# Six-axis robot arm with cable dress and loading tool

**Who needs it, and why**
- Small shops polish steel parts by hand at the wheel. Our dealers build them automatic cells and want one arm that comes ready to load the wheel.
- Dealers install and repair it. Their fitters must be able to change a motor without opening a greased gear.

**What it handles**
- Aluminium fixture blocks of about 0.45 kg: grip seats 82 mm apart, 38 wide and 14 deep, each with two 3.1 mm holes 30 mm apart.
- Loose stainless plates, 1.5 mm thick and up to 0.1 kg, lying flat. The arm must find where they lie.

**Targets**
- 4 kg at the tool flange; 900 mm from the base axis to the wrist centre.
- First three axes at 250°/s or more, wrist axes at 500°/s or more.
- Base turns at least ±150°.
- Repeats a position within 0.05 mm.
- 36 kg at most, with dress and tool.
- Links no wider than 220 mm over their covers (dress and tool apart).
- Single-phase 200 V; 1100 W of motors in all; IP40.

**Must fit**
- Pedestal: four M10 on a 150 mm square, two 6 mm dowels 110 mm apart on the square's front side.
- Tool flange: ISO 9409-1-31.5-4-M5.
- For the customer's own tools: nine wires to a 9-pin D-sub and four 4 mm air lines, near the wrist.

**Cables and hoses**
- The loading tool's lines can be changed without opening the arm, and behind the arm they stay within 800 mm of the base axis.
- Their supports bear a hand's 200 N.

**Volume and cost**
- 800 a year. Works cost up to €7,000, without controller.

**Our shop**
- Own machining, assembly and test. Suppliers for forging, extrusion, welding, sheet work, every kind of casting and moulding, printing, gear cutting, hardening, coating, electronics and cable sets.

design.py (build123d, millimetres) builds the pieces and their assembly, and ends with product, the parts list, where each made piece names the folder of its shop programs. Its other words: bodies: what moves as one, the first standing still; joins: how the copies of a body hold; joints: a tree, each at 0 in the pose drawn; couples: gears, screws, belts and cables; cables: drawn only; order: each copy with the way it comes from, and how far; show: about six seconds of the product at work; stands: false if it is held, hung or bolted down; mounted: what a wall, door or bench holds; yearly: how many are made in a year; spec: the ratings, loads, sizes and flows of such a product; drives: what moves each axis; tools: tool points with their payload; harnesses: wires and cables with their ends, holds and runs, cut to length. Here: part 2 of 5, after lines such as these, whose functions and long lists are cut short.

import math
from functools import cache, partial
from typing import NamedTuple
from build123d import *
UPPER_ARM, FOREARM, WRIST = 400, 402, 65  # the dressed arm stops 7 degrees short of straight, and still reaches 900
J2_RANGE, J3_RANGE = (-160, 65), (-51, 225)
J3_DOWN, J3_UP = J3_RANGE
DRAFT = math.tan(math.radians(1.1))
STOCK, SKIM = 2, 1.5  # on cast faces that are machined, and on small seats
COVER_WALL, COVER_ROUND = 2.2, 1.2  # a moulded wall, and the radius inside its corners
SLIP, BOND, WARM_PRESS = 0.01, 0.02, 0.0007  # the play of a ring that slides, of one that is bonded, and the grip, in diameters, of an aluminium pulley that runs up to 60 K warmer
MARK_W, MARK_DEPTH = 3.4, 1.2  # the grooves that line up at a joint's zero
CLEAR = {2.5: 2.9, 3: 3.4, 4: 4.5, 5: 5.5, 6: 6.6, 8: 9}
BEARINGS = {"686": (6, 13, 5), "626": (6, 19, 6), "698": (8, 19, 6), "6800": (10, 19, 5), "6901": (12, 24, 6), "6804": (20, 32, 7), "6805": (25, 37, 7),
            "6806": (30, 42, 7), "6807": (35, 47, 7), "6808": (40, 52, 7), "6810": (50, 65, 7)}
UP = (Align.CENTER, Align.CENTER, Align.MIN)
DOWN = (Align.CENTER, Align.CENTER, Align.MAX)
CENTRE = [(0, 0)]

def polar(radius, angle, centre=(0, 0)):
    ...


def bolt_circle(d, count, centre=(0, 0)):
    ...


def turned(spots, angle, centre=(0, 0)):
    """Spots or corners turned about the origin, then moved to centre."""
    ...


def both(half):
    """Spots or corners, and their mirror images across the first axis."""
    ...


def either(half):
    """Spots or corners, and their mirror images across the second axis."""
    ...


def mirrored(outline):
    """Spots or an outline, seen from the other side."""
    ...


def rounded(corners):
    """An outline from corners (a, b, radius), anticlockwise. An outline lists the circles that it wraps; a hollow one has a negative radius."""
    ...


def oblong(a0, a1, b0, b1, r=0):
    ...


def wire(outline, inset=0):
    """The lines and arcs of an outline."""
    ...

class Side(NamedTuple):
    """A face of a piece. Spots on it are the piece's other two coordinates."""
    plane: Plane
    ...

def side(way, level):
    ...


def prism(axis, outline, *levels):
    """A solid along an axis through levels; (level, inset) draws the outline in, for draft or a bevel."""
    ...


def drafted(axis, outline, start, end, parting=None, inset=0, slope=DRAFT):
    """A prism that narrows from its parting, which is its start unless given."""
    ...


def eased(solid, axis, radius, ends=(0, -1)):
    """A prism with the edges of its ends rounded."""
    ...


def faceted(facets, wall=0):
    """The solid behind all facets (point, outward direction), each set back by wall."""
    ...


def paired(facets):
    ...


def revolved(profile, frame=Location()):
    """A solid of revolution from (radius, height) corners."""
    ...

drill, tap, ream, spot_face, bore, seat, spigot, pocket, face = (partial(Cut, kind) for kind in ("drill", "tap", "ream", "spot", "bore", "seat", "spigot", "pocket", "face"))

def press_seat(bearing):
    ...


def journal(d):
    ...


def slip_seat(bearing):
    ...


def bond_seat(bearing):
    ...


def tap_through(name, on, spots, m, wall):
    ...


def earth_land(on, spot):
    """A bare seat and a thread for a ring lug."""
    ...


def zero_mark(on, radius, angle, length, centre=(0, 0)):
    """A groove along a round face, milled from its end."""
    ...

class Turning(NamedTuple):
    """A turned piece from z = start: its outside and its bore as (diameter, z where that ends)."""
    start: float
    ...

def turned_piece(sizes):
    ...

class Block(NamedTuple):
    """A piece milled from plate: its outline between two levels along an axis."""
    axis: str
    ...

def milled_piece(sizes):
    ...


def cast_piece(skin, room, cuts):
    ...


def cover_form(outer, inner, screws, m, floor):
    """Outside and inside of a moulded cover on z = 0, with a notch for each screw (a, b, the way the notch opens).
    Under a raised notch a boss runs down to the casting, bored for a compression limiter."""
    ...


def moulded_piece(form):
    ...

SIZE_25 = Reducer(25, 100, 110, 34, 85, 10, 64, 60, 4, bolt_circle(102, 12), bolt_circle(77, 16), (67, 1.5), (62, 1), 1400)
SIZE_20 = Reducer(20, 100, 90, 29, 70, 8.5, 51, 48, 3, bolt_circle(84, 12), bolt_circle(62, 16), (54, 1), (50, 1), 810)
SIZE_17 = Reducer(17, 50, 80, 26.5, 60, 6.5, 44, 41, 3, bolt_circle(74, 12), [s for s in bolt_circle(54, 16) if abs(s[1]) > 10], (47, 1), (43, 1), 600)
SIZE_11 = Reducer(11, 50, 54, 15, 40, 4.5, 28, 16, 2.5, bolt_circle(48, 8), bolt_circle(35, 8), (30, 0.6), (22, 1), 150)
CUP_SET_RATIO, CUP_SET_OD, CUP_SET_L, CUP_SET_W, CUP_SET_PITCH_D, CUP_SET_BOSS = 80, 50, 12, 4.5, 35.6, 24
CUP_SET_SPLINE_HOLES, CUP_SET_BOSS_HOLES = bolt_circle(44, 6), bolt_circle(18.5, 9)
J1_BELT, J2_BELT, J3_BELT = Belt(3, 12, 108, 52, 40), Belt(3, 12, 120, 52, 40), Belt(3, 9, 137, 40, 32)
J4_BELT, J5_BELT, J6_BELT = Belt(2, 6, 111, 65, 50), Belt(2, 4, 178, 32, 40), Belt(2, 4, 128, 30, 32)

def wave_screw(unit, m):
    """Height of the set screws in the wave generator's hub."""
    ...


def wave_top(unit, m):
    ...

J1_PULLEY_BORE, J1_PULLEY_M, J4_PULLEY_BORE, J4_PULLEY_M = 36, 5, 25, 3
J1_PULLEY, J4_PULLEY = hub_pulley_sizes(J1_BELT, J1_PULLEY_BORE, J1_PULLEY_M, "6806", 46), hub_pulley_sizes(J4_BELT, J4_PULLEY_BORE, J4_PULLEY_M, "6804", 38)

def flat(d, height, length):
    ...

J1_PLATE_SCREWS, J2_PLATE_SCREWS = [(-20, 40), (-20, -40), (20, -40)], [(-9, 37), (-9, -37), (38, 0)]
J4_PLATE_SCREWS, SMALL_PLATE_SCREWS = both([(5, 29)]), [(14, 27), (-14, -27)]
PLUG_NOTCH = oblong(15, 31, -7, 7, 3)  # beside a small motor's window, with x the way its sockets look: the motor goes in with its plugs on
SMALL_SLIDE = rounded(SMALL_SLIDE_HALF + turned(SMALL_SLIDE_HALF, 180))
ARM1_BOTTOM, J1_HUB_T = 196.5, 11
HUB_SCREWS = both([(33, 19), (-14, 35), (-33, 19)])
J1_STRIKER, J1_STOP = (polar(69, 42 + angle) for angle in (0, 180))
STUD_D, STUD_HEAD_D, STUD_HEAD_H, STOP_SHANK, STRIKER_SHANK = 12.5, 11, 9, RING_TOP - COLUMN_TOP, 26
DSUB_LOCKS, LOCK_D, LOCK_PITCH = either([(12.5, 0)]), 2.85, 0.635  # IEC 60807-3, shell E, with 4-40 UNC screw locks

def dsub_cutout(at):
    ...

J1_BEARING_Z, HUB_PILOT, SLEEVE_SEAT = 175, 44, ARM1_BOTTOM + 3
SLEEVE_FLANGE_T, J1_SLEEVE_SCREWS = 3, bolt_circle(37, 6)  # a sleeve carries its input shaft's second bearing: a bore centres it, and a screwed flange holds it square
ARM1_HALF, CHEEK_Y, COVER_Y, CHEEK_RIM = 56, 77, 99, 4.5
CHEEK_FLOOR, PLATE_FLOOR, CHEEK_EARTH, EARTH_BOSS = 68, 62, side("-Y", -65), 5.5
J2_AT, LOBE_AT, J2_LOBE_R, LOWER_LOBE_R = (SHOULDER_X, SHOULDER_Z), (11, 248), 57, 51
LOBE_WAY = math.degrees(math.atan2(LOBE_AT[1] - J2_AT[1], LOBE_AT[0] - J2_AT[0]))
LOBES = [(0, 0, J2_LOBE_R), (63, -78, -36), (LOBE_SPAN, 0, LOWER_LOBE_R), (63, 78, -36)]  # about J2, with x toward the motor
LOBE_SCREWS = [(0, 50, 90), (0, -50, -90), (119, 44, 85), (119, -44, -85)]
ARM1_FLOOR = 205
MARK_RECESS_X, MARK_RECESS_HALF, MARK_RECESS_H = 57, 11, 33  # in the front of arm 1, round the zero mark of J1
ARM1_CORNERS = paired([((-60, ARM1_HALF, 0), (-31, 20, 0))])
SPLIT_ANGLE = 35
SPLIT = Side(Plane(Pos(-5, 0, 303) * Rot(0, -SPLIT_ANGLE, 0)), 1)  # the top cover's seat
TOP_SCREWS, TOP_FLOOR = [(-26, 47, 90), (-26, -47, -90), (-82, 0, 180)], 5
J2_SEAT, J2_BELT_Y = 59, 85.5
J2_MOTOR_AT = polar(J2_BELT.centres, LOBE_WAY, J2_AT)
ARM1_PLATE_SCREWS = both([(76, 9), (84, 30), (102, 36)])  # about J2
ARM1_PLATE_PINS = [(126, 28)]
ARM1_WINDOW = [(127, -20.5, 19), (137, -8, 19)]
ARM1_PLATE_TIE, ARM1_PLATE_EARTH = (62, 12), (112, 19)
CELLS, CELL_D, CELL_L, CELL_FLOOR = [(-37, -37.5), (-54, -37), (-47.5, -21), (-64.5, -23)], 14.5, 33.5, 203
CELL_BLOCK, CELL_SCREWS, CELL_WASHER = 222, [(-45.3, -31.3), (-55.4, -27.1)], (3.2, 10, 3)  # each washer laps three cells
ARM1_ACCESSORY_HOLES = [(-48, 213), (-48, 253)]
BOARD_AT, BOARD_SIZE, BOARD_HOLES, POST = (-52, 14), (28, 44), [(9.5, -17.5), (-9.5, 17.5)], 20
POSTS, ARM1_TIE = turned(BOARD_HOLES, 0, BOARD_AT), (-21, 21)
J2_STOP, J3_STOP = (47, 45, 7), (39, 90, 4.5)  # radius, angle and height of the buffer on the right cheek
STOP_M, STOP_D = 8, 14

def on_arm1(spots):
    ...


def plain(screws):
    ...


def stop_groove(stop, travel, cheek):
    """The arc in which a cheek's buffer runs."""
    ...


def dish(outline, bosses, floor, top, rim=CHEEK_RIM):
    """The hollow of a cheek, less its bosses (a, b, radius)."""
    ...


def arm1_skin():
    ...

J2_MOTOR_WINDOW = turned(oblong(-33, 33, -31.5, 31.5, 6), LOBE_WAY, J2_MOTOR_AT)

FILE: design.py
@cache
def arm1_room():
    with BuildPart() as room:
        add(prism("Y", rounded([(-74, ARM1_FLOOR + SKIM, 3), (54.5, ARM1_FLOOR + SKIM, 3), (54.5, 261, 4), (47, 272.5, 4), (17.5, 292, 20), (-8, 298, 0), (-14, 306, 0), (-74, 270, 0)]), -46, 50))
        add(faceted(ARM1_CORNERS, 5), mode=Mode.INTERSECT)
        add(prism("Z", rounded([(-80, -56, 0), (-22, -56, 0), (-22, -33, 4), (-42, -10.5, 4), (-80, -10.5, 0)]), ARM1_FLOOR, CELL_BLOCK), mode=Mode.SUBTRACT)  # block for the cells
        add(prism("Z", turned(oblong(-12, 20, -12, 20, 12), 0, J1_STRIKER), ARM1_FLOOR, ARM1_BOTTOM + STRIKER_SHANK + 6), mode=Mode.SUBTRACT)  # boss for the striker
        add(prism("Z", oblong(MARK_RECESS_X - 5, 70, -16, 16, 4), ARM1_FLOOR, ARM1_BOTTOM + MARK_RECESS_H + 3), mode=Mode.SUBTRACT)
        for a, b, way in TOP_SCREWS:
            add(SPLIT.plane * prism("Z", [(a, b, 5.5), (*polar(12, way, (a, b)), 5.5)], -12, 5), mode=Mode.SUBTRACT)
        add(prism("Y", J2_MOTOR_WINDOW, 45, CHEEK_FLOOR + SKIM))
        add(prism("Y", on_arm1(ARM1_WINDOW), -ARM1_HALF - STOCK, -40))
    return room.part


ARM1_CUTS = [
    face("hub face", side("-Z", ARM1_BOTTOM), oblong(-83, 64, -60, 58), 63, 4),
    seat("hub pilot", side("-Z", ARM1_FLOOR + 2), CENTRE, HUB_PILOT, ARM1_FLOOR + 2 - ARM1_BOTTOM),
    drill("hub screws", side("-Z", ARM1_BOTTOM), HUB_SCREWS, CLEAR[6], 11),
    tap_through("posts", side("-Z", ARM1_BOTTOM), POSTS, 3, 10),
    tap_through("tie plate", side("-Z", ARM1_BOTTOM), [ARM1_TIE], 4, 10),
    ream("striker", side("-Z", ARM1_BOTTOM), [J1_STRIKER], STUD_D, STRIKER_SHANK),
    pocket("mark recess", side("-Z", ARM1_BOTTOM + MARK_RECESS_H), oblong(MARK_RECESS_X, 76, -MARK_RECESS_HALF, MARK_RECESS_HALF, 5.2), 10, MARK_RECESS_H),
    zero_mark(side("-Z", ARM1_BOTTOM), MARK_RECESS_X, 0, 10),
    face("cover seat", side("+Y", CHEEK_Y), oblong(-43, 160, 194, 380), 63, STOCK),
    spigot("spline screw seat", side("+Y", CHEEK_FLOOR), [J2_AT], (54, 87), 2),
    pocket("motor slide", side("+Y", CHEEK_FLOOR), turned(rounded(both([(48, 8, 4), (31, 31.5, 4), (4.5, 31.5, 2), (-1, 43.5, 4), (-18, 43.5, 4), (-32.5, 30, 4)])), LOBE_WAY, J2_MOTOR_AT), 6, 9),
    seat("input bearing", side("+Y", CHEEK_Y - 7), [J2_AT], bond_seat("6901"), 7),
    drill("input shaft", side("+Y", CHEEK_Y - 7), [J2_AT], 20, 15),
    drill("spline screws", side("+Y", CHEEK_FLOOR), turned(SIZE_25.spline_holes, 0, J2_AT), CLEAR[4], 10),
    tap("motor plate screws", side("+Y", CHEEK_FLOOR), turned(J2_PLATE_SCREWS, LOBE_WAY, J2_MOTOR_AT), 4, 14.5),
    tap("cover screws", side("+Y", CHEEK_Y), plain(on_arm1(LOBE_SCREWS)), 4, 10),
    tap_through("accessory holes", side("+Y", ARM1_HALF), ARM1_ACCESSORY_HOLES, 4, 6),
    face("plate seat", side("-Y", -ARM1_HALF), oblong(-64, 64, 194, 306), 63, STOCK),
    tap_through("plate screws", side("-Y", -ARM1_HALF), on_arm1(ARM1_PLATE_SCREWS), 4, 8),
    ream("plate pins", side("-Y", -ARM1_HALF), on_arm1(ARM1_PLATE_PINS), 4, 5),
    seat("circular spline", side("-Y", J2_SEAT), [J2_AT], SIZE_25.spline_d, J2_SEAT - ARM1_HALF),
    seat("shaft seal", side("-Y", J2_SEAT + 7), [J2_AT], 26, 7),
    zero_mark(side("-Y", ARM1_HALF), J2_LOBE_R, 0, 6, J2_AT),
    spot_face("hub screw seats", side("+Z", ARM1_FLOOR), HUB_SCREWS, 12, 99),
    spot_face("post seats", side("+Z", ARM1_FLOOR), POSTS, 12, 2),
    spot_face("cell pockets", side("+Z", CELL_FLOOR), CELLS, 15, 20),
    tap("cell clamps", side("+Z", CELL_BLOCK), CELL_SCREWS, 3, 10),
    pocket("top cover seat", SPLIT, oblong(-108, 14, -70, ARM1_HALF - 0.3, 11), 20, 2),
    tap("top cover screws", SPLIT, plain(TOP_SCREWS), 4, 8.5)]


def make_arm1():
    return cast_piece(arm1_skin(), arm1_room(), ARM1_CUTS)


class Cheek(NamedTuple):
    """The loose right cheek of a fork, about its joint: a dish with a hollow trunnion that the harness passes.
    The trunnion centres it and floats along the bearing's bore; one pin clocks it."""
    outline: list
    inner: float
    bearing: str
    window: list
    screws: list
    pins: list
    cover_screws: list
    tie: tuple
    earth: tuple
    stops: list
    more: list = ()
    bosses: list = ()

    def skin(self):
        d = BEARINGS[self.bearing][0]
        with BuildPart() as skin:
            add(drafted("Y", self.outline, STOCK - self.inner, -CHEEK_Y - STOCK))
            add(drafted("Y", [(0, 0, d / 2 + 4)], STOCK - self.inner, 10 - self.inner, slope=2 * DRAFT))
            add(dish(self.outline, [(a, b, 5) for a, b in (*self.cover_screws, *self.bosses)], -PLATE_FLOOR - SKIM, -CHEEK_Y - STOCK), mode=Mode.SUBTRACT)
            add(drafted("Y", [(*self.earth, EARTH_BOSS)], -PLATE_FLOOR, -PLATE_FLOOR - 3 * SKIM, slope=2 * DRAFT))
            add(drafted("Y", self.window, STOCK - self.inner, -PLATE_FLOOR - SKIM, slope=-3 * DRAFT), mode=Mode.SUBTRACT)
            add(drafted("Y", [(0, 0, 13)], 10 - self.inner, -PLATE_FLOOR - SKIM, STOCK - self.inner, slope=-3 * DRAFT), mode=Mode.SUBTRACT)
        return skin.part

    def cuts(self):
        d, box = BEARINGS[self.bearing][0], wire(self.outline).bounding_box()
        whole, outside = oblong(box.min.X - 2, box.max.X + 2, box.min.Y - 2, box.max.Y + 2), side("-Y", -PLATE_FLOOR)
        return [
            face("cover seat", side("-Y", -CHEEK_Y), whole, 63, STOCK),
            spot_face("screw seats", outside, self.screws, 8.5, CHEEK_Y - PLATE_FLOOR),
            bore("tie plate seat", outside, [self.tie], 25, 2),
            drill("screws", outside, self.screws, CLEAR[4], 10),
            tap_through("tie plate", outside, [self.tie], 4, 9),
            *earth_land(CHEEK_EARTH, self.earth),
            tap("cover screws", side("-Y", -CHEEK_Y), self.cover_screws, 4, 10),
            face("trunnion end", side("+Y", 8 - self.inner), oblong(-d / 2 - 5, d / 2 + 5, -d / 2 - 5, d / 2 + 5), 63, STOCK),
            spigot("joint face", side("+Y", -self.inner), CENTRE, (d + 4, 400), 8),
            spigot("trunnion", side("+Y", 0.4 - self.inner), CENTRE, (d - 2 * SLIP, d + 6), 7.6),
            seat("cable way", side("+Y", -PLATE_FLOOR - 2), CENTRE, d - 8, PLATE_FLOOR + 10 - self.inner),
            drill("clocking pin", side("+Y", -self.inner), self.pins, 4.1, 9),
            tap_through("stops", side("+Y", -self.inner), self.stops, STOP_M, 9), *self.more]


def about_j2(spots):
    return turned(spots, LOBE_WAY)


ARM1_PLATE = Cheek(about_j2(LOBES), ARM1_HALF, "6810", about_j2(ARM1_WINDOW), about_j2(ARM1_PLATE_SCREWS), about_j2(ARM1_PLATE_PINS), plain(about_j2(LOBE_SCREWS)),
                   *about_j2([ARM1_PLATE_TIE, ARM1_PLATE_EARTH]), [polar(*J2_STOP[:2])])


def make_arm1_plate():
    return cast_piece(ARM1_PLATE.skin(), None, ARM1_PLATE.cuts())


SIDE_COVER_H, SIDE_COVER_FLOOR, SIDE_COVER_SLOPE, SIDE_COVER_BLEND = COVER_Y - CHEEK_Y, 12, 0.17, 4


def side_cover_body(outline, wall):
    body = drafted("Z", outline, 0, SIDE_COVER_H - wall, inset=0.4 + wall, slope=SIDE_COVER_SLOPE)
    return eased(body, "Z", SIDE_COVER_BLEND - wall, [-1])


@cache
def arm1_cover_form():
    return cover_form(side_cover_body(LOBES, 0), side_cover_body(LOBES, COVER_WALL), LOBE_SCREWS, 4, SIDE_COVER_FLOOR)


def make_arm1_cover():
    return moulded_piece(arm1_cover_form())


def faceted_cover(facets):
    """The outside of a cover on z = 0, and its inside with the corners rounded."""
    outer, inner = (faceted(facets, wall).split(Plane.XY, Keep.TOP) for wall in (0, COVER_WALL))
    return outer, inner.fillet(COVER_ROUND, inner.edges().filter_by(lambda edge: edge.center().Z > 0.01))


@cache
def top_cover_form():
    outside = paired([((0, 0, 305), (0, 0, 1)), ((-22, 0, 305), (-19, 0, 38)), ((-60, 0, 286), (-18, 0, 19)), ((-79, 0, 0), (-1, 0, 0)), ((-59, ARM1_HALF, 0), (-31, 20, 0))])
    facets = [(SPLIT.plane.to_local_coords(Vector(point)), Vector(out).rotate(Axis.Y, SPLIT_ANGLE)) for point, out in outside]
    facets += paired([((0, ARM1_HALF - 0.8, 0), (0, 1, 1.5 * DRAFT)), ((-2, 0, 0), (1, 0, 0.1))])
    return cover_form(*faceted_cover(facets), TOP_SCREWS, 4, TOP_FLOOR)


def make_top_cover():
    return moulded_piece(top_cover_form())


J2_SHAFT = Turning(-34, [(12 - BOND, J2_SEAT - CHEEK_Y + 7), (15, wave_top(SIZE_25, 5)), (19, 22), (15, SIZE_25.length), (journal(12), SIZE_25.length + 6)],
                   cuts=[flat(12, J2_SEAT - J2_BELT_Y, 7), flat(15, wave_screw(SIZE_25, 5), 6)])


def make_j2_shaft():
    return turned_piece(J2_SHAFT)


def make_battery_board():
    with BuildPart() as board:
        with BuildSketch():
            Rectangle(*BOARD_SIZE)
            with Locations(*BOARD_HOLES):
                Circle(1.6, mode=Mode.SUBTRACT)
        extrude(amount=1.6)
    return board.part


def make_gyro():
    """A sealed case on two feet, which the board's posts hold down."""
    with BuildPart() as gyro:
        add(prism("Z", [(a, b, 4.5) for a, b in BOARD_HOLES], 2, 4))
        with Locations(*BOARD_HOLES):
            Cylinder(4, 2, align=UP)
        add(prism("Z", oblong(-11, 11, -11, 11, 2), 2, 11))
        with Locations(*BOARD_HOLES):
            Hole(CLEAR[3] / 2)
    return gyro.part


def make_post():
    with BuildPart() as post:
        with BuildSketch():
            RegularPolygon(2.75, 6, major_radius=False)
        extrude(amount=POST)
        Cylinder(1.5, 10, align=DOWN)
        with Locations((0, 0, POST)):
            Hole(1.5, 7)
    return post.part


# ---------------------------------------------------------------- arm 2: hub about J2, waist about its foot, fork about J3
ARM2_HALF, ARM2_FRONT, BARREL_R, HUB_TOP, WAIST = 55, 50, 59.5, 63, 150
WAIST_FLARE = [(0, 73), (14, 63), (29, 56), (55, 50), (WAIST / 2, 48.5)]  # height, radius; the upper half is its mirror image
WAIST_BORE = 88
WAIST_SCREWS, WAIST_SCREW_SEAT = both([(32, 46), (-32, 46)]), 10
FORK_SCREWS, FORK_SCREW_SEAT = both([(28, 20), (-28, 20)]), WAIST - 10
WAIST_PINS = [(40, 36), (-40, -36)]
ARM2_CABLE_WAY = oblong(-20.5, 20.5, -46, 14, 8)
J2_FLANGE_Y = J2_SEAT - SIZE_25.length


@cache
def arm2_hub_skin():
    top = HUB_TOP + STOCK + 1
    return drafted("Y", [(0, 0, BARREL_R), (ARM2_FRONT - 1.6, top - 2, 2), (1.6 - ARM2_FRONT, top - 2, 2)], -ARM2_HALF - STOCK, ARM2_HALF + STOCK, 0)


@cache
def arm2_hub_room():
    with BuildPart() as room:
        add(eased(prism("Y", [(0, 0, BARREL_R - 6.5)], -45, J2_FLANGE_Y - 12), "Y", 4))
        add(prism("Y", oblong(-60, 60, 42, 60), -50, 20), mode=Mode.SUBTRACT)  # slab under the waist
        add(prism("Z", oblong(-24, 24, -38, J2_FLANGE_Y - 13, 14), 30, HUB_TOP + 8))
        add(prism("Y", [(0, 0, SIZE_25.od / 2 - STOCK)], J2_FLANGE_Y + STOCK, ARM2_HALF + STOCK))
        add(prism("Y", [(0, 0, 28)], -ARM2_HALF - STOCK, -40))
    return room.part


ARM2_HUB_CUTS = [
    face("cable side", side("-Y", -ARM2_HALF), oblong(-61, 61, -61, 68), 63, STOCK),
    seat("trunnion bearing", side("-Y", 7 - ARM2_HALF), CENTRE, press_seat("6810"), 7),
    bore("bearing relief", side("-Y", -44), CENTRE, 59, 4),
    stop_groove(J2_STOP, J2_RANGE, ARM1_HALF),
    face("reducer side", side("+Y", ARM2_HALF), oblong(-61, 61, -61, 68), 63, STOCK),
    seat("reducer", side("+Y", J2_FLANGE_Y), CENTRE, SIZE_25.od + 0.04, ARM2_HALF - J2_FLANGE_Y),
    seat("input bearing", side("+Y", J2_FLANGE_Y - 7), CENTRE, slip_seat("6901"), 7),
    tap("flexspline screws", side("+Y", J2_FLANGE_Y), SIZE_25.flange_holes, 4, 8.5),
    zero_mark(side("+Y", ARM2_HALF), BARREL_R - 1, 0, 6),
    face("waist seat", side("+Z", HUB_TOP), oblong(-53, 53, -58, 58), 63, STOCK + 1),
    tap("waist screws", side("+Z", HUB_TOP), WAIST_SCREWS, 6, 11.5),
    ream("waist pins", side("+Z", HUB_TOP), WAIST_PINS, 4, 5)]


def make_arm2_hub():
    return cast_piece(arm2_hub_skin(), arm2_hub_room(), ARM2_HUB_CUTS)


def flared(rows, frame=Location()):
    """A solid of revolution under a spline through rows (height, radius)."""
    points = [(r, 0, z) for z, r in rows]
    corners = [points[-1], (0, 0, rows[-1][0]), (0, 0, rows[0][0]), points[0]]
    return frame * Solid.revolve(Face(Wire([Edge.make_spline(points), *(Edge.make_line(p, q) for p, q in zip(corners, corners[1:]))])), 360, Axis.Z)


@cache
def waist_skin():
    lower = [(-STOCK, WAIST_FLARE[0][1] + 0.3), *WAIST_FLARE[1:]]
    with BuildPart() as skin:
        add(flared(lower + [(WAIST - z, r) for z, r in lower[-2::-1]], Rot(0, 0, 90)))
        add(prism("Z", rounded(either([(0, -ARM2_HALF - 0.5, 0), (ARM2_FRONT, 0.5 - ARM2_HALF, 0), (ARM2_FRONT, ARM2_HALF - 0.5, 0), (0, ARM2_HALF + 0.5, 0)])), -5, WAIST + 5), mode=Mode.INTERSECT)
    return skin.part


@cache
def waist_room():
    r = WAIST_BORE / 2
    with BuildPart() as room:
        add(revolved([(0, -5), (r, -5), (r, FORK_SCREW_SEAT - 5), (r - 3, FORK_SCREW_SEAT - 1.5), (0, FORK_SCREW_SEAT - 1.5)]))
        add(prism("Z", ARM2_CABLE_WAY, 118, WAIST + 5))
    return room.part


WAIST_CUTS = [
    face("foot", side("-Z", 0), oblong(-53, 53, -58, 58), 63, STOCK),
    drill("hub screws", side("-Z", 0), WAIST_SCREWS, CLEAR[6], WAIST_SCREW_SEAT + 1),
    ream("hub pin", side("-Z", 0), WAIST_PINS[:1], 4.02, 6),
    drill("hub clocking pin", side("-Z", 0), WAIST_PINS[1:], 4.1, 6),
    spot_face("fork screw seats", side("-Z", FORK_SCREW_SEAT), FORK_SCREWS, 14, 4),
    face("head", side("+Z", WAIST), oblong(-53, 53, -58, 58), 63, STOCK),
    drill("fork screws", side("+Z", WAIST), FORK_SCREWS, CLEAR[6], 11),
    ream("fork pin", side("+Z", WAIST), WAIST_PINS[:1], 4.02, 6),
    drill("fork clocking pin", side("+Z", WAIST), WAIST_PINS[1:], 4.1, 6),
    *(pocket("screw seat", side(way, y), oblong(x - 8.5, x + 8.5, WAIST_SCREW_SEAT, WAIST_SCREW_SEAT + 7, 3.2), 6, 16) for way, y in (("+Y", 40.5), ("-Y", -40.5)) for x in (32, -32))]


@cache
def waist_scallops():
    """Cast flutes that let the screws and their key in."""
    return [prism("Z", [(x, y, 6), (1.4 * x, 1.4 * y, 6)], WAIST_SCREW_SEAT + 1.5, WAIST / 2) for x, y in WAIST_SCREWS]


def make_waist():
    return cast_piece(waist_skin(), [waist_room(), *waist_scallops()], WAIST_CUTS)


FORK_BOTTOM = HUB_TOP + WAIST - UPPER_ARM
CROTCH_R, SCOOPS = 118, [(J3_DOWN, 66), (J3_UP, 62)]  # the forearm's direction at each end of J3, and the radius that clears it
ARM2_CHEEK = [(0, 0, 48), (-444, -62, -400), (-14, FORK_BOTTOM + 36.5, 36), (14, FORK_BOTTOM + 36.5, 36), (444, -62, -400)]
ARM2_COVER_SCREWS = [(41, 0, 0), (-41, 0, 180), (41, -120, 0), (-41, -120, 180)]
ACCESSORY_Z, REAR_ACCESSORY_HOLES = -140, [(-72, -28), (-72, -110)]
J3_SEAT, J3_BELT_Y, J3_MOTOR_WAY = 61, 84.5, -93
J3_MOTOR_AT = polar(J3_BELT.centres, J3_MOTOR_WAY)
J3_MOTOR_WINDOW = turned(oblong(-22.5, 22.5, -21.5, 21.5, 4), J3_MOTOR_WAY, J3_MOTOR_AT)


def accessory_hole(hand):
    return [tap_through("accessory hole", side("+X", ARM2_FRONT), [(hand * 66, ACCESSORY_Z)], 4, 5.5)]


ARM2_PLATE = Cheek(ARM2_CHEEK, ARM2_HALF, "6808", oblong(-22, 22, -175, -133, 10), [(0, -125), *either([(31, -133), (30, -167)])], [(34, -150)],
                   plain(ARM2_COVER_SCREWS), (20, -72), (-20, -116), [polar(*J3_STOP[:2])],
                   [*accessory_hole(-1), tap_through("rear accessory holes", side("-X", -ARM2_FRONT), REAR_ACCESSORY_HOLES, 4, 10)], [(42.5, ACCESSORY_Z)])


@cache
def arm2_fork_skin():
    with BuildPart() as skin:
        add(drafted("Y", oblong(-ARM2_FRONT - 1, ARM2_FRONT + 1, FORK_BOTTOM - 6, -90, 2.5), ARM2_HALF, -ARM2_HALF - STOCK))
        split(bisect_by=Plane.XY.offset(FORK_BOTTOM - STOCK))
        add(prism("Y", [(0, 0, CROTCH_R)], -60, 60), mode=Mode.SUBTRACT)
        add(scoops(0), mode=Mode.SUBTRACT)
        add(drafted("Y", ARM2_CHEEK, ARM2_HALF, CHEEK_Y + STOCK))
        add(dish(ARM2_CHEEK, [(0, 0, 17), *((a, b, 5) for a, b, _ in ARM2_COVER_SCREWS)], CHEEK_FLOOR + SKIM, CHEEK_Y + STOCK), mode=Mode.SUBTRACT)
    return skin.part


def scoops(wall):
    return [Solid.make_cylinder(r + wall - 3 * (not wall), 240, Plane((0, 0, 0), (0, 1, 0), Vector(1, 0, 0).rotate(Axis.Y, -angle))) for angle, r in SCOOPS]


@cache
def arm2_fork_room():
    with BuildPart() as room:
        add(eased(prism("Y", oblong(-44, 44, FORK_BOTTOM + 11, -100, 5), -45, 50), "Y", 3))
        add(prism("Y", [(0, 0, CROTCH_R + 5)], -60, 60), mode=Mode.SUBTRACT)
        add(scoops(2), mode=Mode.SUBTRACT)
        add(prism("Y", J3_MOTOR_WINDOW, 40, CHEEK_FLOOR + SKIM))
        add(prism("Y", turned(PLUG_NOTCH, J3_MOTOR_WAY, J3_MOTOR_AT), 0, CHEEK_FLOOR + SKIM))
        add(prism("Y", ARM2_PLATE.window, -ARM2_HALF - STOCK, -40))
        add(prism("Z", ARM2_CABLE_WAY, FORK_BOTTOM - 5, FORK_BOTTOM + 14))
    return room.part


ARM2_FORK_CUTS = [
    face("cover seat", side("+Y", CHEEK_Y), oblong(-52, 52, -190, 50), 63, STOCK),
    spigot("spline screw seat", side("+Y", CHEEK_FLOOR), CENTRE, (44, 70), 2),
    pocket("motor slide", side("+Y", CHEEK_FLOOR), turned(mirrored(SMALL_SLIDE), J3_MOTOR_WAY, J3_MOTOR_AT), 6, 9),
    seat("input bearing", side("+Y", CHEEK_Y - 6), CENTRE, bond_seat("6800"), 6),
    drill("input shaft", side("+Y", CHEEK_Y - 6), CENTRE, 16, 17),
    drill("spline screws", side("+Y", CHEEK_FLOOR), SIZE_20.spline_holes, CLEAR[3], 8),
    tap("motor plate screws", side("+Y", CHEEK_FLOOR), turned(mirrored(SMALL_PLATE_SCREWS), J3_MOTOR_WAY, J3_MOTOR_AT), 4, 10),
    tap("cover screws", side("+Y", CHEEK_Y), plain(ARM2_COVER_SCREWS), 4, 10),
    face("plate seat", side("-Y", -ARM2_HALF), oblong(-52, 52, -192, -100), 63, STOCK),
    tap_through("plate screws", side("-Y", -ARM2_HALF), ARM2_PLATE.screws, 4, 10),
    ream("plate pin", side("-Y", -ARM2_HALF), ARM2_PLATE.pins, 4, 5),
    seat("circular spline", side("-Y", J3_SEAT), CENTRE, SIZE_20.spline_d, J3_SEAT - ARM2_HALF),
    seat("shaft seal", side("-Y", J3_SEAT + 7), CENTRE, 22, 7),
    face("waist seat", side("-Z", FORK_BOTTOM), oblong(-53, 53, -58, 58), 63, STOCK),
    tap_through("waist screws", side("-Z", FORK_BOTTOM), FORK_SCREWS, 6, 11),
    ream("waist pins", side("-Z", FORK_BOTTOM), WAIST_PINS, 4, 5), *accessory_hole(1)]


def make_arm2_fork():
    return cast_piece(arm2_fork_skin(), arm2_fork_room(), ARM2_FORK_CUTS)


def make_arm2_plate():
    return cast_piece(ARM2_PLATE.skin(), None, ARM2_PLATE.cuts())


@cache
def arm2_cover_form():
    bevel = Plane((0, 29, SIDE_COVER_H), z_dir=(0, 0.42, 1))
    outer, inner = (side_cover_body(ARM2_CHEEK, wall).split(bevel.offset(-wall), Keep.BOTTOM) for wall in (0, COVER_WALL))
    inner = inner.fillet(COVER_ROUND, inner.faces().filter_by(bevel).edges())
    return cover_form(outer, inner, ARM2_COVER_SCREWS, 4, SIDE_COVER_FLOOR)


def make_arm2_cover():
    return moulded_piece(arm2_cover_form())


J3_SHAFT = Turning(-30, [(10 - BOND, J3_SEAT - CHEEK_Y + 6), (12, wave_top(SIZE_20, 4)), (15, 19), (12, SIZE_20.length), (journal(10), SIZE_20.length + 5)],
                   cuts=[flat(10, J3_SEAT - J3_BELT_Y, 6), flat(12, wave_screw(SIZE_20, 4) - 0.3, 5.5)])


def make_j3_shaft():
    return turned_piece(J3_SHAFT)


# ---------------------------------------------------------------- arm 3, about J3
ARM3_END, ARM3_HALF, ARM3_BOSS, ARM3_TOP, ARM3_PAD, ARM3_BOTTOM, HEAD_END = 62, 52, 54, 60, 62, -49, -86
ARM3_SIDE = [(41, ARM3_BOTTOM), (50, -40), (ARM3_HALF, -21), (ARM3_HALF, 21), (50, 37), (44, 47), (27, ARM3_TOP)]  # the steps of its side, as half width and height
ARM3_STEPS = [(p, (q[1] - p[1], p[0] - q[0])) for p, q in zip(ARM3_SIDE, ARM3_SIDE[1:])]
ARM3_FACETS = paired([((0, 0, ARM3_TOP), (0, DRAFT, 1)), *(((0, *point), (0, *out)) for point, out in ARM3_STEPS)])
ARM3_BROW = paired([((36, 0, ARM3_TOP), (12, 0.6, 26)), ((36, 27, ARM3_TOP), (11, 5, 25))])
J3_FLANGE_Y = J3_SEAT - SIZE_20.length
J4_SEAT, J4_WALL, J4_BELT_X, J4_MOTOR_X, LUG = 50, 44, 35, 19, (23, 33)
J4_LOCKS = turned(J4_PLATE_SCREWS, -90, (0, -J4_BELT.centres))
ELBOW_HOLES = both([(12.5, 12.5), (-12.5, 12.5)])
LAMP_AT, LAMP_SEAT = (-28, -32), 58
SIDE_BOLTS, SIDE_BOLT_SEAT = both([(53, 24)]), ARM3_BOSS - 6  # on the left; they close two accessory threads, and are sunk to pass under the cheek
HEAD_SCREWS, HEAD_FLOOR = [(42, 38, 30), (-42, 38, 150), (42, -35, -20), (-42, -35, 200)], 8
BELLY_SCREWS = [(0, -34, -90), (-44, 34, 90), (-44, -34, -90)]
ARM3_TIE, ARM3_CEILING = (-35, -16.5), 54  # the tie holds the harness on the axis of J4

ARM3_EARTH = side("-X", -52), (33, 24)


@cache
def arm3_skin():
    with BuildPart() as skin:
        add(faceted([*ARM3_FACETS, *ARM3_BROW, ((ARM3_END + STOCK, 0, 0), (1, 0, 0)), ((-ARM3_END - STOCK, 0, 0), (-1, 0, 0)), ((0, 0, ARM3_BOTTOM - 1.5), (0, 0, -1))]))
        add(drafted("Y", [(0, 0, 49.3)], -ARM3_BOSS - STOCK, ARM3_BOSS + STOCK, 0))
        add(drafted("Y", oblong(-19, 19, 50, ARM3_PAD + STOCK, 1), -19, 19, 0) & prism("Z", oblong(-19.2, 19.2, -19.2, 19.2, 6), 40, 70))
        add(drafted("Y", oblong(LAMP_AT[0] - 10, LAMP_AT[0] + 10, 40, LAMP_SEAT + 1.5, 2), -20, -42))
        add(prism("X", oblong(-35, 35, -65, -40, 5), LUG[0] - 1.5, LUG[1] + 1.5))
    return skin.part


@cache
def arm3_room():
    with BuildPart() as room:
        add(faceted([*ARM3_FACETS, *ARM3_BROW, ((J4_WALL + 3.5, 0, 0), (1, 0, 0)), ((-75, 0, 0), (-1, 0, 0)), ((0, 0, -46), (0, 0, -1)), ((0, 0, ARM3_CEILING + 5 - SKIM), (0, 0, 1))], 5))
        add(prism("Y", oblong(-51, 60, -60, 60), J3_FLANGE_Y - 6.5, 60), mode=Mode.SUBTRACT)  # round the J3 reducer
        add(prism("Y", [(-12, 0, 7), (0, -1, 13), (12, 0, 7), (0, 1, 13)], J3_FLANGE_Y - 10, 40), mode=Mode.SUBTRACT)
        add(prism("Y", [(0, 0, 32)], -60, -44), mode=Mode.SUBTRACT)
        add(prism("X", [(*ARM3_EARTH[1], EARTH_BOSS)], -52 - SKIM, -45), mode=Mode.SUBTRACT)
        for y, z, way in HEAD_SCREWS:
            add(prism("X", [(y, z, 5.5), (*polar(12, way, (y, z)), 9)], -75, -48), mode=Mode.SUBTRACT)
        add(prism("Y", [(0, 0, 22.5)], -ARM3_BOSS - STOCK, -40))
        add(prism("Z", oblong(-57, J4_WALL - 2, -23, 23, 3), -70, -35))
        for y, z in J4_LOCKS:  # slots for tensioning the belt
            add(prism("X", [(y, z - 1.5, 2.75), (y, z + 1.5, 2.75)], LUG[0] - 3, LUG[1] + 3))
        add(prism("Y", [(0, 0, SIZE_20.od / 2 - STOCK)], J3_FLANGE_Y + STOCK, ARM3_BOSS + STOCK))
    return room.part


ARM3_CUTS = [
    face("head cover seat", side("-X", -ARM3_END), oblong(-54, 54, -53, 62), 63, STOCK),
    tap("head cover screws", side("-X", -ARM3_END), plain(HEAD_SCREWS), 4, 9.5),
    *earth_land(*ARM3_EARTH),
    spot_face("spline screw seats", side("-X", J4_WALL), [(0.93 * y, z) for y, z in SIZE_17.spline_holes], 9.2, 60),
    face("front", side("+X", ARM3_END), oblong(-54, 54, -53, 52), 63, STOCK),
    bore("reducer recess", side("+X", J4_SEAT + 3), CENTRE, SIZE_17.od + 2, ARM3_END - J4_SEAT - 3),
    seat("circular spline", side("+X", J4_SEAT), CENTRE, SIZE_17.spline_d, 3),
    seat("shaft seal", side("+X", J4_WALL - 2), CENTRE, 35, 8),
    drill("spline screws", side("+X", J4_SEAT), SIZE_17.spline_holes, CLEAR[3], 8),
    pocket("motor lock seats", side("+X", LUG[1]), oblong(-44, 44, -74, ARM3_BOTTOM - STOCK, 7.2), 14, 2),
    zero_mark(side("+X", ARM3_END), 48, 90, 3),
    face("reducer side", side("+Y", ARM3_BOSS), oblong(-50, 50, -50, 50), 63, STOCK),
    seat("reducer", side("+Y", J3_FLANGE_Y), CENTRE, SIZE_20.od + 0.04, ARM3_BOSS - J3_FLANGE_Y),
    seat("input bearing", side("+Y", J3_FLANGE_Y - 6), CENTRE, slip_seat("6800"), 6),
    tap_through("flexspline screws", side("+Y", J3_FLANGE_Y), SIZE_20.flange_holes, 3, 6.5),
    spot_face("side bolt heads", side("+Y", SIDE_BOLT_SEAT), SIDE_BOLTS, 11, 6),
    tap("side bolts", side("+Y", SIDE_BOLT_SEAT), SIDE_BOLTS, 6, 9.5),
    face("cable side", side("-Y", -ARM3_BOSS), oblong(-50, 50, -50, 50), 63, STOCK),
    seat("trunnion bearing", side("-Y", 7 - ARM3_BOSS), CENTRE, press_seat("6808"), 7),
    stop_groove(J3_STOP, J3_RANGE, ARM2_HALF),
    face("accessory pad", side("+Z", ARM3_PAD), oblong(-21, 21, -21, 21), 63, STOCK),
    tap_through("accessory holes and tie plate", side("+Z", ARM3_PAD), [*ELBOW_HOLES, ARM3_TIE], 4, 10),
    spot_face("lamp seat", side("+Z", LAMP_SEAT), [LAMP_AT], 16, 3),
    tap_through("lamp", side("+Z", LAMP_SEAT), [LAMP_AT], 8, 11),
    pocket("belly cover seat", side("-Z", ARM3_BOTTOM), oblong(-75, LUG[0], -58, 58, 8), 14, 17),
    pocket("belly cover seat, front", side("-Z", ARM3_BOTTOM), rounded(both([(75, 58, 8), (4, 58, 8), (4, 35.5, 8), (LUG[1] + 2, 35.5, 1)])), 14, 2),
    tap_through("belly cover screws", side("-Z", ARM3_BOTTOM), plain(BELLY_SCREWS), 3, 8),
    spot_face("tie plate seat", side("-Z", ARM3_CEILING), [polar(6.1, 90, ARM3_TIE)], 25, 2)]


def make_arm3():
    return cast_piece(arm3_skin(), arm3_room(), ARM3_CUTS)


@cache
def head_cover_form():
    """x across the arm, y up, z to the rear."""
    half = [*(((*point, 0), (*out, 0.05 * math.hypot(*out))) for point, out in ARM3_STEPS), ((ARM3_HALF, 0, 15), (1, 0, 1))]
    facets = [*half, *(((-x, y, z), (-i, j, k)) for (x, y, z), (i, j, k) in half), ((0, 0, -HEAD_END - ARM3_END), (0, 0, 1)),
              ((0, ARM3_TOP - 0.5, 0), (0, 1, 0.05)), ((0, ARM3_TOP, 4), (0, 20, 34)), ((0, ARM3_BOTTOM, 0), (0, -1, 0.05)), ((0, ARM3_BOTTOM, 13), (0, -11, 24))]
    return cover_form(*faceted_cover(facets), HEAD_SCREWS, 4, HEAD_FLOOR)


def make_head_cover():
    return moulded_piece(head_cover_form())


@cache
def belly_cover_form():
    """x forward, z downward."""
    facets = paired([((0, 41, 0), (0, 1, 0.1)), ((52, 0, 0), (1, 0, 0.3)), ((-61.5, 0, 0), (-1, 0, 0.03)), ((0, 0, 30), (0, 0, 1)), ((0, 30, 30), (0, 1, 1))])
    return cover_form(*faceted_cover(facets), [(x, -y, -way) for x, y, way in BELLY_SCREWS], 3, COVER_WALL)


def make_belly_cover():
    return moulded_piece(belly_cover_form())


J4_HOLDER_T, J4_REAR_BEARING, J4_SLEEVE_SEAT, J4_SLEEVE_SCREWS = 4, J4_BELT_X - J4_SEAT + J4_PULLEY.start, 36, bolt_circle(27, 4)
END_BUSH_GRIP, END_BUSH_LIP = 5, 4
J4_SHAFT = Turning(-19, [(J4_PULLEY_BORE, wave_top(SIZE_17, 3)), (28, 19), (journal(25), 26)], [(21, 26)],
                   [flat(J4_PULLEY_BORE, J4_BELT_X - J4_SEAT, 5.5), flat(J4_PULLEY_BORE, wave_screw(SIZE_17, 3) - 0.6, 5.5)])
J4_SLEEVE = Turning(J4_REAR_BEARING - END_BUSH_GRIP - 1, [(20 - BOND, J4_SLEEVE_SEAT), (34, J4_SLEEVE_SEAT + SLEEVE_FLANGE_T)], [(18, J4_SLEEVE_SEAT + SLEEVE_FLANGE_T)],
                    [drill("screws", side("+Z", J4_SLEEVE_SEAT + SLEEVE_FLANGE_T), J4_SLEEVE_SCREWS, CLEAR[3], SLEEVE_FLANGE_T + 1)])
J4_HOLDER = Turning(19, [(SIZE_17.opening - 0.04, SIZE_17.length), (SIZE_17.od, SIZE_17.length + J4_HOLDER_T), (38, J4_SLEEVE_SEAT)], [(slip_seat("6805"), 26), (33, 27), (20, J4_SLEEVE_SEAT)], [
    drill("flexspline screws", side("+Z", SIZE_17.length + J4_HOLDER_T), SIZE_17.flange_holes, CLEAR[3], J4_HOLDER_T + 1),
    tap("sleeve screws", side("+Z", J4_SLEEVE_SEAT), J4_SLEEVE_SCREWS, 3, 6)])


def make_end_bush():
    """For a tube of 20 (IEC 60423), whose end is z = 0. Its rounded throat keeps the harness off the tube's edge."""
    with BuildPart() as bush:
        with Locations((0, 0, -END_BUSH_LIP)):
            Cylinder(13, END_BUSH_LIP + END_BUSH_GRIP, align=UP)
        Hole(8.8)
        fillet(bush.edges().group_by(Axis.Z)[0].sort_by(SortBy.RADIUS)[0], 3.5)
        Cylinder(9.95, END_BUSH_GRIP, align=UP, mode=Mode.SUBTRACT)
    return bush.part


def make_j4_shaft():
    return turned_piece(J4_SHAFT)


def make_j4_sleeve():
    return turned_piece(J4_SLEEVE)


def make_j4_holder():
    return turned_piece(J4_HOLDER)


# ---------------------------------------------------------------- arm 4: neck along z from J3, fork about the wrist centre
NECK_START, NECK_END = ARM3_END + 1, ARM3_END + 153
NECK_FLARE = [(75, 44), (82, 42.5), (92, 38.5), (112, 32), (138, 29), (166, 32.5), (188, 42), (201, 52)]  # along the forearm, radius
NECK_FLATS = (47, 50.5)  # half width and half height of the front flange
ROOT_FLAT = 43  # half width of the collar at the root
NECK_SEAT, NECK_FLANGE = J4_SEAT + SIZE_17.length + J4_HOLDER_T, NECK_END - 8
BUSH_D, BUSH_L, NECK_WAY = 26, 6, 22
NECK_SCREWS, NECK_PIN = bolt_circle(38, 6), [(0, -32)]  # the neck's pilot shares the bore of the bush, so the faces bear all round each screw


@cache
def neck_skin():
    (x0, r0), (x1, r1) = NECK_FLARE[0], NECK_FLARE[-1]
    wide, high = NECK_FLATS
    with BuildPart() as skin:
        add(flared(NECK_FLARE))
        add(prism("Z", [(0, 0, r1)], x1, NECK_END + 2 + STOCK))
        add(prism("Z", oblong(-60, 60, -60, 60), 150, 230) - prism("Z", rounded(both([(wide + 0.4, 0, 0), (wide - 0.4, high, 0), (0.4 - wide, high, 0), (-wide - 0.4, 0, 0)])), 140, 240), mode=Mode.SUBTRACT)
        add(prism("Z", [(0, 0, r0)], NECK_START - STOCK, x0))
        for way in (0, 180):
            add(prism("Z", rounded(turned(both([(60, 20, 0), (ROOT_FLAT - 0.4, 20, 0), (ROOT_FLAT, 0, 0)]), way)), NECK_START - STOCK, NECK_SEAT + 9), mode=Mode.SUBTRACT)
    return skin.part


@cache
def neck_room():
    r = SIZE_17.od / 2 - STOCK
    return revolved([(0, 55), (r, 55), (r, NECK_SEAT - STOCK), (31, NECK_SEAT - STOCK), (31, 92), (26.5, 110), (24.5, 130), (24.5, 146), (27, 166), (32, 188),
                     (32, NECK_FLANGE - 4), (29, NECK_FLANGE - 1.5), (NECK_WAY / 2 - STOCK, NECK_FLANGE - 1.5), (NECK_WAY / 2 - STOCK, 222), (0, 222)])


NECK_CUTS = [
    face("root", side("-Z", NECK_START), oblong(-46, 46, -46, 46), 63, STOCK),
    seat("reducer", side("-Z", NECK_SEAT), CENTRE, SIZE_17.od + 0.04, NECK_SEAT - NECK_START),
    tap("flexspline screws", side("-Z", NECK_SEAT), SIZE_17.flange_holes, 3, 6),
    zero_mark(side("-Z", NECK_START), NECK_FLARE[0][1], 90, 7),
    spot_face("fork screw seats", side("-Z", NECK_FLANGE), CENTRE, 47, 2),
    face("pilot end", side("+Z", NECK_END + 2), oblong(-52, 52, -52, 52), 63, STOCK),
    spigot("pilot", side("+Z", NECK_END), CENTRE, (BUSH_D - 0.04, 108), 2),
    seat("cable way", side("+Z", NECK_FLANGE - 1), CENTRE, NECK_WAY, 11),
    drill("fork screws", side("+Z", NECK_END), NECK_SCREWS, CLEAR[4], 9),
    ream("clocking pin", side("+Z", NECK_END), NECK_PIN, 4.02, 6)]


def make_neck():
    return cast_piece(neck_skin(), neck_room(), NECK_CUTS)


ARM4_REAR, ARM4_HALF, ARM4_GAP, ARM4_CROTCH, WRIST_R = NECK_END - FOREARM, 42, 31, -70, 31
ARM4_FLOOR, TRUNNION_FLOOR, WRIST_BELT_Y = 34, 35, 41
ARM4_COVER_H, ARM4_COVER_BLEND, ARM4_BULGE_H, ARM4_BULGE_HALF, ARM4_BULGE_END = 5.5, 2.8, 13.5, 33, -82
ARM4_SCREWS = [(26, 0, 0), (-15, 26, 90), (-15, -26, -90), (-80, 40, 90), (-80, -40, -90), (-181.5, 0, 180)]
HUMP_X, HUMP_AXIS, HUMP_R, USER_SILL = -158, 15.5, 46.5, 38
USER_TILT, USER_PLATE_T, USER_BOSS = 12, 1.5, 4.5  # the plate leans back, so that a plug's hood clears the roof
USER_BACK = Side(Plane(Pos(HUMP_X, 0, USER_SILL) * Rot(0, -USER_TILT, 0) * Pos(0, 0, -USER_SILL) * Plane.YZ.location), 1)
USER_SCREWS, USER_AIR, USER_DSUB_AT = either([(34.3, 41.5)]), either([(19.8, 48.6), (26.5, 42.6)]), (0, 48)
J5_SEAL, J5_RIGHT_SEAL = (42, 52, 4), (24, 32, 4)
J5_HOLDER_D, J5_HOLDER_FLAT, J5_HOLDER_SCREWS = 54, 21.5, both([polar(24, angle) for angle in (45, 90, 135)])
ARM4_EARTH = side("-Y", -TRUNNION_FLOOR - 2 * SKIM), (-134, -29)
TRUNNION_SCREWS = both([polar(17, 60), polar(17, 120)])
WRIST_MOTORS = {"+Y": (-J5_BELT.centres, 0), "-Y": (-J6_BELT.centres, 0)}
SEEN_FROM = {"+Y": mirrored, "-Y": list}
ARM4_WINDOW = oblong(-173, -75, -21.5, 21.5, 4)


def arm4_outline(rear):
    return rounded(both([(WRIST_R, WRIST_R, WRIST_R), (-35, WRIST_R, 110), (-80, 46, 12), (-115, 46, 12), (-156, 37.5, 10), (rear, 37.5, 7)]))


@cache
def arm4_skin():
    with BuildPart() as skin:
        add(revolved([(0, ARM4_REAR + 2), (HUMP_R - 12, ARM4_REAR + 2), (HUMP_R, HUMP_X - 18), (HUMP_R, HUMP_X + 1.5), (0, HUMP_X + 1.5)], side("+X", 0).frame((0, HUMP_AXIS), -90)))
        split(bisect_by=Plane.XY.offset(35))
        add(drafted("Y", arm4_outline(ARM4_REAR - 4), -ARM4_HALF - STOCK, ARM4_HALF + STOCK, 0))
        add(prism("Z", rounded(both([(40, ARM4_GAP - 1.5, 0), (-26, ARM4_GAP - 1.5, 0), (-29, ARM4_GAP + 0.6, 0), (ARM4_CROTCH, ARM4_GAP + 0.6, 2)])), -60, 60), mode=Mode.SUBTRACT)
        add(prism("Y", rounded(both([(-60, 50, 0), (ARM4_CROTCH - 10, 50, 0), (ARM4_CROTCH + 1, 39, 0)])), 1.4 - ARM4_GAP, ARM4_GAP - 1.4), mode=Mode.SUBTRACT)  # bevels of the crotch
        for way in (1, -1):
            add(dish(arm4_outline(ARM4_REAR), [(a, b, 3.8) for a, b, _ in ARM4_SCREWS], way * (TRUNNION_FLOOR + SKIM), way * (ARM4_HALF + STOCK), 4.2), mode=Mode.SUBTRACT)
        add(drafted("Y", [(*ARM4_EARTH[1], EARTH_BOSS)], -TRUNNION_FLOOR, -TRUNNION_FLOOR - 3 * SKIM, slope=2 * DRAFT))
    return skin.part


@cache
def arm4_room():
    with BuildPart() as room:
        add(revolved([(0, ARM4_REAR + 9), (HUMP_R - 8, ARM4_REAR + 9), (HUMP_R - 3.5, HUMP_X - 16), (HUMP_R - 3.5, HUMP_X + 3), (0, HUMP_X + 3)], side("+X", 0).frame((0, HUMP_AXIS), -90)))
        add(prism("Y", rounded([(-190, 20, 0), (HUMP_X - 2.5, 20, 0), (HUMP_X - 2.5, USER_SILL - 1.2, 0), (HUMP_X, USER_SILL - 0.2, 0), (-150, 41, 0), (-150, 70, 0), (-190, 70, 0)]), -31, 31), mode=Mode.INTERSECT)
        add(eased(prism("Y", rounded(both([(ARM4_CROTCH - 4.5, 38, 4), (-84, 41, 8), (-114, 41, 8), (-156, 32.5, 4), (ARM4_REAR + 8.5, 32.5, 3)])), -26.5, 26.5), "Y", 2.5))
        add(prism("Y", ARM4_WINDOW, -TRUNNION_FLOOR - SKIM, TRUNNION_FLOOR + SKIM))
        for at, way in zip(WRIST_MOTORS.values(), (1, -1)):
            add(prism("Y", turned(PLUG_NOTCH, -90, at), 0, way * (TRUNNION_FLOOR + SKIM)))
    return room.part


ARM4_CUTS = [
    *(cut for way, s in (("+Y", 1), ("-Y", -1)) for cut in (
        face("cover seat", side(way, s * ARM4_HALF), oblong(-193, 33, -48, 48), 63, STOCK),
        pocket("motor slide", side(way, s * ARM4_FLOOR), turned(SEEN_FROM[way](SMALL_SLIDE), 0, WRIST_MOTORS[way]), 6, 8),
        tap_through("motor plate screws", side(way, s * ARM4_FLOOR), turned(SEEN_FROM[way](SMALL_PLATE_SCREWS), 0, WRIST_MOTORS[way]), 4, 7.5),
        zero_mark(side(way, s * ARM4_HALF), WRIST_R - 0.5, 90, ARM4_HALF - ARM4_GAP + 0.5),
        tap("cover screws", side(way, s * ARM4_HALF), plain(ARM4_SCREWS), 3, 7))),
    pocket("holder seat", side("+Y", TRUNNION_FLOOR), [(0, 0, J5_HOLDER_D / 2 + 0.2), *both([(J5_HOLDER_FLAT - 2.9, -15.4, 3.2)])], 6, 7),
    seat("holder pilot", side("+Y", ARM4_GAP - 2), CENTRE, J5_SEAL[0], TRUNNION_FLOOR - ARM4_GAP + 2),
    tap_through("holder screws", side("+Y", TRUNNION_FLOOR), J5_HOLDER_SCREWS, 3, 5.5),
    bore("trunnion seat", side("-Y", -TRUNNION_FLOOR), CENTRE, 42, 2),
    seat("trunnion pilot", side("-Y", 2 - ARM4_GAP), CENTRE, J5_RIGHT_SEAL[0], TRUNNION_FLOOR - ARM4_GAP + 2),
    tap_through("trunnion screws", side("-Y", -TRUNNION_FLOOR), TRUNNION_SCREWS, 3, 5.5),
    *earth_land(*ARM4_EARTH),
    face("neck seat", side("-X", ARM4_REAR), oblong(-46, 46, -40, 40), 63, 4),
    seat("neck pilot and harness bush", side("-X", ARM4_REAR + 10), CENTRE, BUSH_D, 10),
    tap_through("neck screws", side("-X", ARM4_REAR), NECK_SCREWS, 4, 8.7),
    ream("clocking pin", side("-X", ARM4_REAR), NECK_PIN, 4, 5),
    pocket("fork", side("+X", -30), oblong(-ARM4_GAP, ARM4_GAP, -46, 46, 11), 20, 62),
    pocket("user plate seat", Side(Plane(Pos(HUMP_X, 0, USER_SILL) * Rot(0, -USER_TILT, 0)), 1), oblong(0, 11, -52, 52, 5.2), 10, 25),
    tap("user plate screws", USER_BACK, USER_SCREWS, 3, 5.5)]


def make_arm4():
    return cast_piece(arm4_skin(), arm4_room(), ARM4_CUTS)


@cache
def arm4_cover_form():
    outline = arm4_outline(ARM4_REAR - 0.3)
    bulge = paired([((ARM4_BULGE_END, 0, ARM4_COVER_H), (1, 0, 1)), ((0, ARM4_BULGE_HALF, ARM4_BULGE_H), (0, 0.6, 1))])

    def body(wall):
        with BuildPart() as solid:
            add(drafted("Z", outline, 0, ARM4_BULGE_H - wall, inset=0.5 + wall))
            add(faceted(bulge, wall), mode=Mode.INTERSECT)
            if wall:
                fillet(solid.faces().sort_by(Axis.Z)[-1].edges(), COVER_ROUND)
            add(eased(drafted("Z", outline, 0, ARM4_COVER_H - wall, inset=0.8 + wall, slope=0.05), "Z", ARM4_COVER_BLEND - wall, [-1]))
        return solid.part
    return cover_form(body(0), body(COVER_WALL), ARM4_SCREWS, 3, COVER_WALL)


def make_arm4_cover():
    return moulded_piece(arm4_cover_form())


USER_PLATE = Block("Z", [(-37.9, 39.5, 1.2), (37.9, 39.5, 1.2), (0, HUMP_AXIS, HUMP_R - 0.5)], -USER_BOSS, USER_PLATE_T, [
    pocket("socket", side("+Z", -0.3), dsub_cutout(USER_DSUB_AT)[0], 3, USER_PLATE_T + 0.3),
    drill("screws", side("-Z", 0), USER_SCREWS + turned(DSUB_LOCKS, 0, USER_DSUB_AT), 3.2, 2),
    tap_through("air ports", side("-Z", -USER_BOSS), USER_AIR, 5, USER_PLATE_T + USER_BOSS),
    pocket("rim", side("-Z", 0), either([(*USER_AIR[0], -3.8), (*USER_AIR[1], -3.8), (USER_AIR[1][0] + 7.8, 33, 4), (48, 33, 4), (48, 68, 4)]), 6, USER_BOSS),
    pocket("between the port bosses", side("-Z", 0), oblong(-16, 16, 30, 62, 4), 6, USER_BOSS)])


def make_user_plate():
    return milled_piece(USER_PLATE)


# ---------------------------------------------------------------- wrist, about its centre
WRIST_HALF, NOSE_D, NOSE_START, NOSE_END = 30, 60, 32, 59.5
BAND_Y, BAND_STEP = 12, 1  # the barrel is a step thinner between its two bands
J5_SEAT, J5_BEARING_Y, J5_SEAL_Y = 12.5, 19, 26
J6_SEAT, J6_SEAL = 54, (45, 55, 4)
J6_FLANGE_X = J6_SEAT - SIZE_11.length
J6_BEARINGS, J6_END_PLAY = (19, J6_FLANGE_X - 6), 0.05  # they lie between a shoulder and the flexspline
TOOL_HOLES, TOOL_PIN, TOOL_PILOT = bolt_circle(31.5, 4), [(0, 15.75)], 20  # ISO 9409-1-31.5-4-M5


@cache
def wrist_skin():
    end, nose = WRIST_HALF + STOCK, NOSE_D / 2 + 1.5
    with BuildPart() as skin:
        add(revolved(both([(WRIST_R - BAND_STEP, BAND_Y - BAND_STEP), (WRIST_R, BAND_Y), (WRIST_R, end), (0, end)]), side("+Y", 0).frame(heading=180)))
        add(revolved([(0, 0), (25, 0), (25, NOSE_START - 4), (nose, NOSE_START + 1.5), (nose, NOSE_END + STOCK), (0, NOSE_END + STOCK)], side("+X", 0).frame()))
    return skin.part


def wrist_room():
    r = SIZE_11.od / 2 - STOCK
    return [eased(prism("Y", [(0, 0, CUP_SET_OD / 2 - STOCK)], J5_SEAT + STOCK, WRIST_HALF + 5), "Y", 3, [0]), eased(prism("Y", [(0, 0, 11)], -WRIST_HALF - 5, 7.5), "Y", 3, [-1]),
            eased(prism("X", [(0, 0, r)], J6_FLANGE_X + STOCK, NOSE_END + 5), "X", 3, [0])]


WRIST_CUTS = [
    face("reducer side", side("+Y", WRIST_HALF), oblong(-33, 64, -33, 33), 40, STOCK + 1),
    seat("J5 bearing and seal", side("+Y", J5_BEARING_Y), CENTRE, press_seat("6808"), WRIST_HALF - J5_BEARING_Y),
    seat("J5 circular spline", side("+Y", J5_SEAT), CENTRE, CUP_SET_OD + 0.02, J5_BEARING_Y - J5_SEAT),
    tap("J5 spline screws", side("+Y", J5_SEAT), CUP_SET_SPLINE_HOLES, 3, 6.3),
    face("trunnion side", side("-Y", -WRIST_HALF), oblong(-33, 64, -33, 33), 40, STOCK + 1),
    seat("trunnion bearing and seal", side("-Y", -J5_BEARING_Y), CENTRE, press_seat("6804"), WRIST_HALF - J5_BEARING_Y),
    bore("gear room", side("-Y", 9.5), CENTRE, 26, 9.5 + J5_BEARING_Y),
    face("nose end", side("+X", NOSE_END), oblong(-33, 33, -33, 33), 40, STOCK + 1),
    spigot("nose", side("+X", NOSE_START), CENTRE, (NOSE_D, NOSE_D + 6), NOSE_END - NOSE_START),
    seat("J6 seal", side("+X", NOSE_END - J6_SEAL[2]), CENTRE, J6_SEAL[1], J6_SEAL[2]),
    seat("J6 reducer", side("+X", J6_FLANGE_X), CENTRE, SIZE_11.od + 0.02, NOSE_END - J6_SEAL[2] - J6_FLANGE_X + 0.3),
    drill("gear passage", side("+X", J6_FLANGE_X), CENTRE, 17.5, J6_FLANGE_X - 8),
    seat("J6 input bearings", side("+X", J6_BEARINGS[0] - J6_END_PLAY), CENTRE, slip_seat("626"), J6_FLANGE_X - J6_BEARINGS[0] + J6_END_PLAY),
    tap("J6 flexspline screws", side("+X", J6_FLANGE_X), SIZE_11.flange_holes, 2.5, 5.2),
    pocket("zero mark", side("+Z", WRIST_R - MARK_DEPTH - 0.4), [(0, 6, MARK_W / 2), (0, WRIST_HALF + 2, MARK_W / 2)], 3, 2)]


def make_wrist():
    return cast_piece(wrist_skin(), wrist_room(), WRIST_CUTS)


# The J5 holder is the wrist's left trunnion. Its skirt reaches over the cup, whose boss it centres and carries.
# Both trunnions slide into their bearings, and two jacking screws draw each out. A shim behind the right one takes up the wrist's end play.
TRUNNION_SHIM = (20.1, 23.5, 0.4)
J5_BOSS_Y, TRUNNION_END, TRUNNION_TOP = J5_SEAT + CUP_SET_L, 18, TRUNNION_FLOOR + 2
J5_INPUT_BEARINGS = (J5_BOSS_Y + 0.5, TRUNNION_TOP - 5)
J5_HOLDER = Turning(J5_BEARING_Y, [(40 - SLIP, J5_SEAL_Y), (J5_SEAL[0] - 0.03, TRUNNION_FLOOR), (J5_HOLDER_D, TRUNNION_TOP)],
                    [(37.5, J5_BOSS_Y - 1.2), (CUP_SET_BOSS + 0.02, J5_BOSS_Y), (slip_seat("686"), J5_INPUT_BEARINGS[0] + 5), (10.5, J5_INPUT_BEARINGS[1]), (slip_seat("686"), TRUNNION_TOP)], [
    tap("flexspline screws", side("-Z", J5_BOSS_Y), CUP_SET_BOSS_HOLES, 3, 6.5),
    pocket("flat", side("+Z", TRUNNION_FLOOR - 0.3), oblong(J5_HOLDER_FLAT, 36, -24, 24, 5.2), 10, 2.3),
    drill("screws", side("+Z", TRUNNION_TOP), J5_HOLDER_SCREWS, CLEAR[3], 2.5),
    tap_through("jacking threads", side("+Z", TRUNNION_TOP), [polar(24, angle) for angle in (112.5, 292.5)], 3, 2)])
